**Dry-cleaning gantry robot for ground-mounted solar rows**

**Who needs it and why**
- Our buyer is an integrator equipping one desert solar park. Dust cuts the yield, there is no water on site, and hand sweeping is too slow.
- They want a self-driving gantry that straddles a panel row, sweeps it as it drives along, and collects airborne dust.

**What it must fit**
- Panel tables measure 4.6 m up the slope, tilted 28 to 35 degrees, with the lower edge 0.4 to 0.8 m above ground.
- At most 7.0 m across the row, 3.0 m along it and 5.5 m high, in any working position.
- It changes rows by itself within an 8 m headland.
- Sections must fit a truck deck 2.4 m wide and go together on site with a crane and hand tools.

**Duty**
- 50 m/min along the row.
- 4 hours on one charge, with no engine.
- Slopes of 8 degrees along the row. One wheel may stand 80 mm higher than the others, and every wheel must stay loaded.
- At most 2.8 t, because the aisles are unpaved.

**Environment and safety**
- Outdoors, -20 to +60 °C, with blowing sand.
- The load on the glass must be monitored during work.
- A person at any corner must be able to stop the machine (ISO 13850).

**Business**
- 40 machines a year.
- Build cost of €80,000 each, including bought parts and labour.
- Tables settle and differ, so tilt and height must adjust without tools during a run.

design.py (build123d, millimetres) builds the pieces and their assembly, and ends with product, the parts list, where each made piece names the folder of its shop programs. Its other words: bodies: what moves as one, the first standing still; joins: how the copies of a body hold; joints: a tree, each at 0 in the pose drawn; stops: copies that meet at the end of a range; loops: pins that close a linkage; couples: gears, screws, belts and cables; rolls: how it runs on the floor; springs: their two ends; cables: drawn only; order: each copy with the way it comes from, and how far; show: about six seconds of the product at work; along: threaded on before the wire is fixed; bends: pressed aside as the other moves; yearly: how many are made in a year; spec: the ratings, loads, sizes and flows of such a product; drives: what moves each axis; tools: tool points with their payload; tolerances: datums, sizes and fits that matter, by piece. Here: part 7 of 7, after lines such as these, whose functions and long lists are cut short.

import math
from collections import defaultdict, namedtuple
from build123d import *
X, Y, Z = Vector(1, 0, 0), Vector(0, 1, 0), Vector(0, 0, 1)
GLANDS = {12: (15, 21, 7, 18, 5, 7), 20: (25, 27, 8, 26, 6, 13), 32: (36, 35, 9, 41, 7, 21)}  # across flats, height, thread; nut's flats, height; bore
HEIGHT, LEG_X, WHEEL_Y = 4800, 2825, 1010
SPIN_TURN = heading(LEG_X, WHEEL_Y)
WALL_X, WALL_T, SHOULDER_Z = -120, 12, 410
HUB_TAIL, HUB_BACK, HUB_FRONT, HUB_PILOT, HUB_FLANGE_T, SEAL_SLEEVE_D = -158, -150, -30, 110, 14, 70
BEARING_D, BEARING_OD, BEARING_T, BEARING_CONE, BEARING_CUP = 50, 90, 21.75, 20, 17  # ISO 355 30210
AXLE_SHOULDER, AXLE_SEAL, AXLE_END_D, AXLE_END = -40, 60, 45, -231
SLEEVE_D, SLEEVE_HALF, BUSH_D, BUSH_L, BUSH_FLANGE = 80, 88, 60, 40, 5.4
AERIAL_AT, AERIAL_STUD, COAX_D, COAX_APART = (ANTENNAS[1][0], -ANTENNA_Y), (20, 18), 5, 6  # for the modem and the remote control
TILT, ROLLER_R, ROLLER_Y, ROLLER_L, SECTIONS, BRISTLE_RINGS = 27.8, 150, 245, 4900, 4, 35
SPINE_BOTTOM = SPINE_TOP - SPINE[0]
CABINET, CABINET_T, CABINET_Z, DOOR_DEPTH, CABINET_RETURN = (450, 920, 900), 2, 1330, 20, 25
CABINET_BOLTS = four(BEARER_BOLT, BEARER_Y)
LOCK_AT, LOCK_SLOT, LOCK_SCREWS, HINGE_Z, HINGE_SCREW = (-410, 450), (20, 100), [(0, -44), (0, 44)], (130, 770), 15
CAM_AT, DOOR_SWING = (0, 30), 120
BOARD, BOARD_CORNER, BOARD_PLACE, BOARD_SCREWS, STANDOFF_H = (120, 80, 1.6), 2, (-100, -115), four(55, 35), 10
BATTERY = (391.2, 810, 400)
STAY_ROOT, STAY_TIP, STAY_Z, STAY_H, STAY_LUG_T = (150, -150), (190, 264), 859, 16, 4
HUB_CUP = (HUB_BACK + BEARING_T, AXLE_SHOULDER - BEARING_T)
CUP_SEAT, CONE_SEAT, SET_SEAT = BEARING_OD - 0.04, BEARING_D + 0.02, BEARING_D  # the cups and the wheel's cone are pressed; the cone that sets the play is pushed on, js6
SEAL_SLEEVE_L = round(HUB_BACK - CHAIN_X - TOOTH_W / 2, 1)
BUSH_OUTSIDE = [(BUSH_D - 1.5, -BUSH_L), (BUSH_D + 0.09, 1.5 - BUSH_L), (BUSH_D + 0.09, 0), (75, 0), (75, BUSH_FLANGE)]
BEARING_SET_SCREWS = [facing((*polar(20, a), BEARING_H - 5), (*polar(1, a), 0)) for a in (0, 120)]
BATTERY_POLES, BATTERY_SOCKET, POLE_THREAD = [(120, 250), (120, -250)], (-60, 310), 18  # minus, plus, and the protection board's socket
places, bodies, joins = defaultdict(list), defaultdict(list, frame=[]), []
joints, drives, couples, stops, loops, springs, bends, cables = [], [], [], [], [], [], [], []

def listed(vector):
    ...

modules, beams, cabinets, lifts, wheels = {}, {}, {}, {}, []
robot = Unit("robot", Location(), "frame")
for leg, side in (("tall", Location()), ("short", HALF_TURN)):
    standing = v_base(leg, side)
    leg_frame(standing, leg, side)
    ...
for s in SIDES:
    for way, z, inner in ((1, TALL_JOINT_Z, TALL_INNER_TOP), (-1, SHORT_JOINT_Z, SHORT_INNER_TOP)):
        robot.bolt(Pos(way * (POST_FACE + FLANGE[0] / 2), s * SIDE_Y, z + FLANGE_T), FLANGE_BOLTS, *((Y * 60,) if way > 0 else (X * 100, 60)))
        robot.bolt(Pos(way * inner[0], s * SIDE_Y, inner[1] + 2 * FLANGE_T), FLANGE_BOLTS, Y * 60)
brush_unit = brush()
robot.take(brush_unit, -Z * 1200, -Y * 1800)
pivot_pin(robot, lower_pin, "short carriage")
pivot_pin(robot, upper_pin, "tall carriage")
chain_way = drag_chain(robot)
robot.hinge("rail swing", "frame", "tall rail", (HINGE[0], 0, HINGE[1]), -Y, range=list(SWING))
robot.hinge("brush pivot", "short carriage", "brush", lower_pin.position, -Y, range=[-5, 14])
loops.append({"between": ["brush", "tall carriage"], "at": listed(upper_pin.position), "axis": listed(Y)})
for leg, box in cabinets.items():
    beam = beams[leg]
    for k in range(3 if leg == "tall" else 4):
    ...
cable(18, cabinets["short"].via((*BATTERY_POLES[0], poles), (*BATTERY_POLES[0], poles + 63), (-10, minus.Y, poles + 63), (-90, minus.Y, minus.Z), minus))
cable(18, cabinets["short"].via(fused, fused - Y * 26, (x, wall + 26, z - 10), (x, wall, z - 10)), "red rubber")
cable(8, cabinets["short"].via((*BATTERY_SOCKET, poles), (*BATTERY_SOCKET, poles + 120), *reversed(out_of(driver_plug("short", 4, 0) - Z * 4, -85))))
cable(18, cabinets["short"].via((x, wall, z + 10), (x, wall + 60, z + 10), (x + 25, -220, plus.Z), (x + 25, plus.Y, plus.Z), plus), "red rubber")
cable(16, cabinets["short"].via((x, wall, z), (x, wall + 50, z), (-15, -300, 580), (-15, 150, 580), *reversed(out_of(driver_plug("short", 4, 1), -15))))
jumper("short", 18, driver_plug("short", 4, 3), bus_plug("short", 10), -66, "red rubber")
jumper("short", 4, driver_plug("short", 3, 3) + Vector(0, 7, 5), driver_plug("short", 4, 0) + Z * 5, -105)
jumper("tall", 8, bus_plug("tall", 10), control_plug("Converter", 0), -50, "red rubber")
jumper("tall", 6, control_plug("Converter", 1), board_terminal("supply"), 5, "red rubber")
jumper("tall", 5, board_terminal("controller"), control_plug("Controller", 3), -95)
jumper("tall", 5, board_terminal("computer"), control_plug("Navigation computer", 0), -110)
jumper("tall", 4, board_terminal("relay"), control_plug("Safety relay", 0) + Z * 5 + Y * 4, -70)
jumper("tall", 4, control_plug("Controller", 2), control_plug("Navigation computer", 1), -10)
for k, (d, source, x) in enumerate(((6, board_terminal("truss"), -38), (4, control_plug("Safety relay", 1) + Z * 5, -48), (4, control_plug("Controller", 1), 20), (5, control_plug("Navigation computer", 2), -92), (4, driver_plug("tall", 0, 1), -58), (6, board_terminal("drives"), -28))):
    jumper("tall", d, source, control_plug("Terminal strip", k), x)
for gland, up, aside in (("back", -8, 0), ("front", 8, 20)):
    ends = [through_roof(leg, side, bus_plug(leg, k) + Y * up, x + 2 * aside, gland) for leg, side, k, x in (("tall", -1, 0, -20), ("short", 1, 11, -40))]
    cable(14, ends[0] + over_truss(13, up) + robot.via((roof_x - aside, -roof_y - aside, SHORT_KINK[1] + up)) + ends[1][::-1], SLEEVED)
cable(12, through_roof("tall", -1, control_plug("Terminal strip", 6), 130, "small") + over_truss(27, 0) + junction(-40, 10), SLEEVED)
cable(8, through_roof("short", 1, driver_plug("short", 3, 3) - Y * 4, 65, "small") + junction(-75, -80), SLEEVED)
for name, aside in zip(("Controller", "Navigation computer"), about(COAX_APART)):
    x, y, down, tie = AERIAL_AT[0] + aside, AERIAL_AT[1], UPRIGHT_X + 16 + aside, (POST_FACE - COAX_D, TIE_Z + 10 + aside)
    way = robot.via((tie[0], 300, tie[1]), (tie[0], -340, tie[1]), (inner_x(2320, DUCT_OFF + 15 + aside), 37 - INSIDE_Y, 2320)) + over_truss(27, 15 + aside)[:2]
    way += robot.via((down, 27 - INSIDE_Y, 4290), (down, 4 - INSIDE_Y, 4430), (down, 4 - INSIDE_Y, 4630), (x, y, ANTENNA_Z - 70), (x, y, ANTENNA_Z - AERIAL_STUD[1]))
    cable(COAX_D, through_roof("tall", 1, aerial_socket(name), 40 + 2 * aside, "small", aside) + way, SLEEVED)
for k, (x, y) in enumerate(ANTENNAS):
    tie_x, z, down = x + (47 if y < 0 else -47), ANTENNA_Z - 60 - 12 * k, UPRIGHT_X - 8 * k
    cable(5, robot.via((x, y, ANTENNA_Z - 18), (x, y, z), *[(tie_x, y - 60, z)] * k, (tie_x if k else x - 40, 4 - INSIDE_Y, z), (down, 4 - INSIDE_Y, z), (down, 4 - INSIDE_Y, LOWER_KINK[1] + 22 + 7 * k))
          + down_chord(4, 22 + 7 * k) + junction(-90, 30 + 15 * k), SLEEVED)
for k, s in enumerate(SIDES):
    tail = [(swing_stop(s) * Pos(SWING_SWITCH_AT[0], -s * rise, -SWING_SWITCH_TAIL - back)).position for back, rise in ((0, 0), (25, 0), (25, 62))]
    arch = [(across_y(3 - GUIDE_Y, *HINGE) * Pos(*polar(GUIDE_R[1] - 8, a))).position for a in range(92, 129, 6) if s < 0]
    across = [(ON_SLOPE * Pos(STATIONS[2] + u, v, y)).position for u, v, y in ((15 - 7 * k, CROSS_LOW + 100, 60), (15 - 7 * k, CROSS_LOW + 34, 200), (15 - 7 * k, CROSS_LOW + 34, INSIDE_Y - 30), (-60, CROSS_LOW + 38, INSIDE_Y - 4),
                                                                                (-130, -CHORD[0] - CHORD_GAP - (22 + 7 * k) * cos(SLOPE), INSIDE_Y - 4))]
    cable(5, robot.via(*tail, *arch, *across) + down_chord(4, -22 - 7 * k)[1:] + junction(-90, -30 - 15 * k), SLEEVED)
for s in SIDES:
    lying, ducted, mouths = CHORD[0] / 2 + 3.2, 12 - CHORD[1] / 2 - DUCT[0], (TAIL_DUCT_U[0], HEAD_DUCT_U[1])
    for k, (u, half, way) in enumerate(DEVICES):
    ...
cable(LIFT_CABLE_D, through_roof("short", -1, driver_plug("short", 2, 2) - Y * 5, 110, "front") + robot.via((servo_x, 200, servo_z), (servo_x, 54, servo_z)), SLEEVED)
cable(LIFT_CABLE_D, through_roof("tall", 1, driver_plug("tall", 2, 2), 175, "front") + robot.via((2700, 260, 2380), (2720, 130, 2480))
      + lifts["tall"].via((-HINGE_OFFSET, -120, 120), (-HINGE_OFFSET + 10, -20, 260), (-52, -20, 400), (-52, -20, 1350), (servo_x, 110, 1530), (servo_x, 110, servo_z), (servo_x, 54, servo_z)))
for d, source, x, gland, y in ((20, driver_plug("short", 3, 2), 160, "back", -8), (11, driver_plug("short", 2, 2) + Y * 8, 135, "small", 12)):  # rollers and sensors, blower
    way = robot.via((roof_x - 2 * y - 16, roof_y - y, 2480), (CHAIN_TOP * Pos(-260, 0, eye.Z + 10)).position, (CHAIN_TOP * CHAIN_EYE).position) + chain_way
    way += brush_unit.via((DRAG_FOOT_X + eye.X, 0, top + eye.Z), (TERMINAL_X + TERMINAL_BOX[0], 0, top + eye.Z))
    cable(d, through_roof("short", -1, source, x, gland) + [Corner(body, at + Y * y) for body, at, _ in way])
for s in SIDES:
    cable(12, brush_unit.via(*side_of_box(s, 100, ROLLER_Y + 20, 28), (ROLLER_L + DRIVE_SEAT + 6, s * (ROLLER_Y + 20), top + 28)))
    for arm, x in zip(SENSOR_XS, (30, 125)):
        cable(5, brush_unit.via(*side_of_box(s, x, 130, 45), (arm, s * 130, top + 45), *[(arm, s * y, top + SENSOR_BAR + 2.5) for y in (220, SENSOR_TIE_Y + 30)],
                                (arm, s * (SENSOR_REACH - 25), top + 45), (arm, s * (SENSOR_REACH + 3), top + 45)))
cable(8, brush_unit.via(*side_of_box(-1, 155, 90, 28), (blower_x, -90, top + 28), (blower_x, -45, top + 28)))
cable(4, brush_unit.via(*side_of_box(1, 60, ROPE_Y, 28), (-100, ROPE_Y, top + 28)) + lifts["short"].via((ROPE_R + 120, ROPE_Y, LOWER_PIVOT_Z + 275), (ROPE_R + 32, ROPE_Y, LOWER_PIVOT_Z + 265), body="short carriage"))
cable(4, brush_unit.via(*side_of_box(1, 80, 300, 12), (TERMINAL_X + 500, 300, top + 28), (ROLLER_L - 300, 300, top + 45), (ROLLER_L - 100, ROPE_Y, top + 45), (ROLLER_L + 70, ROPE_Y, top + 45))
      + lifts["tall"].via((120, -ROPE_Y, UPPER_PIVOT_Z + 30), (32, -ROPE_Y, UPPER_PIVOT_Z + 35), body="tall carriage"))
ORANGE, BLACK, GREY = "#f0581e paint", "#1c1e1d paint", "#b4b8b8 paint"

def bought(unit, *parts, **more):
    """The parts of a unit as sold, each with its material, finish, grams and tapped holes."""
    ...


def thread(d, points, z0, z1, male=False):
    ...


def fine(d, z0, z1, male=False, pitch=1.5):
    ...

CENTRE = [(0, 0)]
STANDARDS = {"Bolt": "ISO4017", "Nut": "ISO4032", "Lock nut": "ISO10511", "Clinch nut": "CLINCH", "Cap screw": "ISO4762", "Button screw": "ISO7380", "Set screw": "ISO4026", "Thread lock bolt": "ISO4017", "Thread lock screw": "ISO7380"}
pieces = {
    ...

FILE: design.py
    **bought("two-bolt flange ball bearing UCFL206, self-aligning, sealed", ("Roller bearing housing", "cast iron", BLACK, 790),
             ("Roller bearing ring", "bearing steel 100Cr6", "bright steel", 140, [{"male": False, "d": 6, "pitch": 1, "from": listed(at.position), "to": listed((at * Pos(0, 0, -5)).position)} for at in BEARING_SET_SCREWS])),
    **bought("48 V 750 W servo gearmotor, right-angle 15:1, hollow shaft 25, with encoder and torque arm", ("Roller gearmotor", "aluminium", BLACK, 5200), ("Roller gearmotor output", "steel", "steel", 360),
             ("Torque bush", "rubber", "black rubber", 10), ("Torque bush sleeve", "steel", "zinc steel", 30)),
    **bought("duckbill dust discharge valve 50 mm on its flange", ("Sand valve flange", "aluminium", BLACK, 60), ("Sand valve", "rubber EPDM", "black rubber", 40)),
    **bought("dust extractor 48 V 600 W, with brushless blower, cartridge filter and bin", ("Dust filter", "aluminium", BLACK, 6000), ("Blower", "aluminium", BLACK, 7000)),
    **bought("self-adhesive foam gasket, 3 thick", ("Suction gasket", "EPDM foam", "black rubber", 3)),
    **bought("blind rivet nut M6, flat head, sheet 3-5.5, steel", ("Rivet nut", "zinc steel", "zinc steel", 4.7, thread(6, CENTRE, -10, -16.5))),
    **bought("large washer ISO7093 M8, 24 x 2, zinc steel", ("Large washer", "zinc steel", "zinc steel", 6)),
    **bought("self-adhesive stainless shim washer 18 x 6.6 x 0.8", ("Sheet spacer", "stainless steel", "steel", 1.4)),
    "Seat washer": {"bought": "ISO7089 M12"},
    "Motor washer": {"bought": "ISO7089 M10"},
    "Clamp washer": {"bought": "ISO7089 M12"},
    "Damper washer": {"bought": "ISO7089 M10"},
    "Case screw": {"bought": "ISO7380 M6x12", "finish": BLACK},
    "Strut washer": {"bought": "ISO7089 M10"},
    "Comb rivet": {"bought": "RIVET 4x4", "material": "aluminium", "finish": "aluminium"},
    **bought("terminal box 160 x 100 x 60, IP66", ("Terminal box", "aluminium", BLACK, 700)),
    **bought("ultrasonic range sensor M30 on its bracket, 24 V, 0.2 to 2 m", ("Range sensor", "PBT", "black plastic", 160)),
    **bought("drag chain 46 x 72, pitch 75, with end brackets", ("Drag chain link", "PA6", "black plastic", 70), ("Drag chain bracket", "PA6", "black plastic", 35)),
    **bought("cable tie 8 x 450, weatherproof, black", ("Lead tie", "PA6", "black plastic", 5)),
    **bought("cable tie 8 x 450, weatherproof, orange", ("Trunk tie", "PA6", "#e0521c plastic", 5)),
    **bought("cable tie 8 x 200, weatherproof, grey", ("Sensor tie", "PA6", "#b4b8b8 plastic", 3)),
    **bought("lashing strap 75 mm, polyester webbing", ("Lashing strap", "fabric", "#9a8a3c fabric", 150)),
    **bought("webbing strap 75 mm with two buckled eyes, polyester", ("Cross strap", "fabric", "#9a8a3c fabric", 300)),
    **bought("LiFePO4 battery 51.2 V 300 Ah for -30 to 70 C, with thermistors, heating film, and a protection board with CAN and outputs for two contactors",
             ("Battery", "steel", BLACK, 120000, thread(8, CABINET_BOLTS, 0, 16) + thread(8, BATTERY_POLES[1:], BATTERY[2], BATTERY[2] - POLE_THREAD))),
    **bought("battery terminal fuse 355 A, 80 V, breaking 25 kA, in its holder", ("Pole fuse", "copper in PA6", "red plastic", 240)),
    **bought("two-axis servo driver 48 V, 2 x 50 A, 150 A peak, CANopen, safe torque off, brake outputs", ("Servo driver", "aluminium", BLACK, 1500)),
    **bought("battery switch unit 48 V: precharge and 400 A main contactor, 100 A charge fuse and charge contactor", ("Battery switch unit", "steel", GREY, 2200)),
    **bought("fused busbar block 48 V 400 A", ("Busbar block", "copper in PA6", "grey plastic", 1800)),
    **bought("lockable battery isolator 48 V 400 A for panel mounting, IP67", ("Isolator", "PA6", "red plastic", 380)),
    **bought("charge inlet 48 V 100 A with keyed socket and cap, IP67", ("Charge inlet", "PA6", "black plastic", 260)),
    **bought("roof fan 24 V 10 W, 100 m3/h, with guard and rain cowl", ("Roof fan", "ASA", "#b4b8b8 plastic", 400)),
    **bought("PLC controller 24 V with CAN, radio receiver and SMA socket", ("Controller", "PC", "grey plastic", 600)),
    **bought("two-channel safety relay 24 V with instant and delayed contacts", ("Safety relay", "PA6", "yellow plastic", 300)),
    **bought("navigation computer 24 V 40 W with inertial unit, modem and SMA socket", ("Navigation computer", "aluminium", BLACK, 1400)),
    **bought("DC converter 48 V to 24 V 480 W", ("Converter", "aluminium", "aluminium", 1300)),
    **bought("terminal strip with eight keyed plugs", ("Terminal strip", "PA6", "grey plastic", 250)),
    **bought("junction box 250 x 210 x 130, IP66, with terminals and a ten-port PoE network switch", ("Junction box", "aluminium", ORANGE, 2600)),
    **bought("RTK satellite receiver with its antenna, 24 V, CAN, on an M12 stud", ("Antenna", "ASA", "white plastic", 250, thread(12, CENTRE, 0, -18, True))),
    **bought("combined roof aerial for LTE and 868 MHz on an M20 stud, IP67, with two low-loss coax leads of 5 m and SMA plugs", ("Radio aerial", "ASA", "white plastic", 180, fine(AERIAL_STUD[0], 0, -AERIAL_STUD[1], True))),
    **bought("male-female hexagon standoff M3 x 10 + 6, brass", ("Board standoff", "brass", "brass", 2, thread(3, CENTRE, 0, -6, True) + thread(3, CENTRE, STANDOFF_H, 3))),
    **{name: part for d, low, grams in ((12, 3.5, 4), (20, 7, 13), (32, 11, 32)) for name, part in {
        **bought(f"screw gland M{d} x 1.5 without its nut, for cables of {low} to {GLANDS[d][5]} mm, IP68", (f"Cable gland M{d}", "PA6", "black plastic", grams, fine(d, 0, -GLANDS[d][2], True))),
        **bought(f"lock nut M{d} x 1.5 for glands and connectors", (f"Gland nut M{d}", "brass", "nickel", grams, fine(d, 0, GLANDS[d][4])))}.items()},
    **bought("blanking plug M32 x 1.5 with sealing ring, IP68", ("Blanking plug", "PA6", "black plastic", 12, fine(32, 0, -GLANDS[32][2], True))),
    **bought("screw gland M20 x 1.5 without its nut, with a seal for two cables of 5 mm, IP68", ("Aerial gland", "PA6", "black plastic", 14, fine(20, 0, -GLANDS[20][2], True))),
    **bought("ribbed open end bush for tube 60 x 40 x 3", ("Duct bush", "LDPE", "black plastic", 5)),
    **bought("divisible flange fitting for corrugated conduit NW 36, with seal, IP66", ("Conduit fitting", "aluminium", "#c8401c paint", 130)),
    **bought("divisible flange elbow for corrugated conduit NW 36, with seal, IP66", ("Conduit elbow", "aluminium", "#c8401c paint", 240)),
    **bought("two-hole saddle for conduit of 42 mm", ("Conduit saddle", "steel", "zinc steel", 55)),
    **bought("ribbed push-in vent plug with membrane, for a hole of 10 mm", ("Vent plug", "LDPE", "black plastic", 1)),
    **bought("door gasket 15 x 6, self-adhesive", ("Door seal", "EPDM foam", "black rubber", 50)),
    **bought("dust filter mat G3 430 x 170 x 10, with self-adhesive rim", ("Filter mat", "felt", "white fabric", 20)),
    **bought("swing handle with lock", ("Door handle", "zinc", "chrome", 130, thread(4, LOCK_SCREWS, -CABINET_T, 6 - CABINET_T))),
    **bought("quarter-turn cam latch for a swing handle, with detent", ("Door latch", "zinc", "zinc steel", 80), ("Door cam", "steel", "zinc steel", 50)),
    **bought(f"cabinet hinge 50 mm, with a stop at {DOOR_SWING} degrees", ("Hinge frame leaf", "zinc", GREY, 35), ("Hinge door leaf", "zinc", GREY, 25)),
    **bought("telescopic door stay 415 to 745, with hold-open catch and friction brake", ("Stay tube", "steel", "zinc steel", 310), ("Stay rod", "steel", "zinc steel", 270), ("Stay swivel", "steel", "zinc steel", 14, thread(8, CENTRE, 0, STAY_H))),
    **bought("emergency stop button in its box, two channels, IP65", ("Stop box base", "ABS", "black plastic", 71), ("Stop box lid", "ABS", "yellow plastic", 40), ("Stop button", "PA6", "red plastic", 28)),
    **bought("LED flood lamp 24 V 30 W, IP67", ("Flood lamp", "aluminium", BLACK, 800), ("Flood lamp lens", "PC", "#d8cf9a plastic", 40)),
    **bought("inspection camera 24 V 6 W, powered over Ethernet, IP67", ("Inspection camera", "aluminium", ORANGE, 700), ("Camera lens", "glass", "black plastic", 40)),
    **bought("thermal camera 24 V 3 W, powered over Ethernet, IP67", ("Thermal camera", "aluminium", BLACK, 300)),
    **{name: {"bought": f"{STANDARDS[kind]} {size}"} for name in places for kind, _, size in [name.rpartition(" ")] if kind in STANDARDS},
}

STRAIGHT = {"tall rear steering": SPIN_TURN, "tall front steering": -SPIN_TURN, "short rear steering": -SPIN_TURN, "short front steering": SPIN_TURN}

product = {
    "name": "Solar panel cleaning gantry robot",
    "yearly": 40,
    "pieces": pieces,
    "bodies": dict(bodies),
    "joins": joins,
    "joints": joints,
    "stops": stops,
    "loops": loops,
    "couples": couples,
    "springs": springs,
    "bends": bends,
    "drives": drives,
    "tools": [{"on": "Brush spine-1", "at": brush_unit.point(ROLLER_L / 2, 0, SPINE_BOTTOM), "payload_kg": 15}],  # a full bin of dust
    "rolls": {"along": listed(Y), "wheels": wheels},
    # Power cables have insulation for 125 C; what each bears is given for air of 60 C. Peaks last 3 s at most, which the drivers see to and every fuse carries.
    # 51.2 V, 337 A with every load at its rating, 95 mm2 (390 A): battery plus > 355 A fuse on its pole > outside isolator > switch unit (precharge, main contactor) > busbar of the short cabinet;
    #   battery minus > the same busbar. Outside charge inlet > switch unit (100 A fuse, charge contactor), 2 x 25 mm2.
    #   The battery's signal lead to the switch unit has eight cores: the coils of both contactors and the precharge, which the protection board feeds from the cells, and CAN, which the control cable takes on
    #   to the controller with charge and warnings. Under-voltage or over-current opens the main contactor, over-voltage or frost the other, and heat or a broken lead both.
    #   The power trunk, two cores of 50 mm2 (200 A in the duct) fused at 200 A, feeds the busbar of the tall cabinet: 145 A rated, 329 A peak.
    #   Each busbar feeds its servo drivers by twin leads of 16 mm2 (115 A), fused at 100 A, so a driver's fuse opens before the trunk's. A driver gives motor current,
    #   brake output (made from the 51.2 V) and encoder input for two axes:
    #   drivers 1 and 2 of each cabinet: a wheel module's drive (45 A, 110 A peak), by three single cores of 10 mm2 and a screened lead for brake and encoder,
    #   and its steering (10 A, 25 A peak, 1.5 mm2), by a hybrid cable, all through conduit, beam and slewing ring;
    #   driver 3 of each cabinet: its lift (28 A, 52 A peak, 4 mm2), by a hybrid cable through an M32 gland; the short cabinet's second channel runs the blower (13 A, 1.5 mm2), by the thin cable in the drag chain;
    #   driver 4 of the short cabinet: both rollers (19 A, 45 A peak each, 2.5 mm2), by the thick cable in the drag chain and the brush's terminal box.
    # 24 V, 13 A of the converter's 20 A > lamp board > controller, navigation computer and safety relay, and by the terminal strip four circuits with a fuse each:
    #   lamps (5 A, fused at 7) and cameras with their network switch (1.7 A, fused at 3), by signal trunk and junction box, and from there a lead to each;
    #   the drivers' logic and both roof fans (2.3 A, fused at 5), and the sensors (1.4 A, fused at 3). These two run with CAN and torque-off in the control cable,
    #   from the terminal strip along the tall cabinet's drivers, and from the junction box along those of the short one.
    #   Steering encoders and radars (conduits), range sensors and load cells (drag chain) take the sensor circuit and CAN at the driver that their cable leaves,
    #   the satellite receivers and swing switches at the junction box. A load cell that reads a slack rope stops its winch.
    # Radio: the controller's receiver and the navigation computer's modem each have a coax lead through the roof to the aerial on the truss.
    # Stop circuit: the four buttons lie in series in both channels of the safety relay, those of the short leg by way of junction box and signal trunk.
    #   The relay has the drivers ramp down at once (0.1 g); 1.2 s later it opens every torque-off input, and the brakes close. It is reset from the remote control, through the controller.
    # Swing limits: they are not in the stop circuit. Each switch has one channel on a limit input of either lift's driver, by junction box and control cable, and bars only the way that swings the rail further:
    #   at 28 degrees the short lift cannot sink nor the tall one rise, at -6 the short lift cannot rise nor the tall one sink. The lifts keep their torque, and drive the rail back off the switch.
    "cables": cables,
    "order": robot.steps,
    "show": [
        {"move": STRAIGHT, "seconds": 1},
        {"move": {"short lift": -900, "tall lift": -850}, "seconds": 2},
        {"move": {"roll": 1500, "rear roller": 1440, "front roller": -1440}, "seconds": 3, "steady": True},
        {"move": {"short lift": 0, "tall lift": 0}, "seconds": 1.5},
    ],
    "tolerances": {
        "Axle": {"features": [{"at": [CONE_SEAT / 2, 0, AXLE_SHOULDER - BEARING_CONE / 2], "size": [-0.01, 0.01], "ra": 0.8}, {"at": [SET_SEAT / 2, 0, WALL_X], "size": "js6", "ra": 0.8}]},
        "Hub housing": {"features": [{"at": [CUP_SEAT / 2, 0, z], "size": [-0.015, 0.015]} for z in (HUB_CUP[0] - BEARING_CUP / 2, HUB_CUP[1] + BEARING_CUP / 2)]},
        "Seal sleeve": {"features": [{"at": [0, SEAL_SLEEVE_D / 2, SEAL_SLEEVE_L / 2], "size": "h9", "ra": 0.4}]},
        "Rocker sleeve": {"features": [{"at": [0, BUSH_D / 2, 0], "size": "H7"}]},
        "Rocker bush": {"features": [{"at": [BUSH_OUTSIDE[1][0] / 2, 0, -BUSH_L / 2], "size": [-0.01, 0.01]}]},
    },
    "spec": {"size": [6097, 2580, HEIGHT], "grams": 2300000, "volts": 51.2, "watts": 3800, "run_hours": 4, "use": "outdoor", "celsius": [-20, 60]},
}
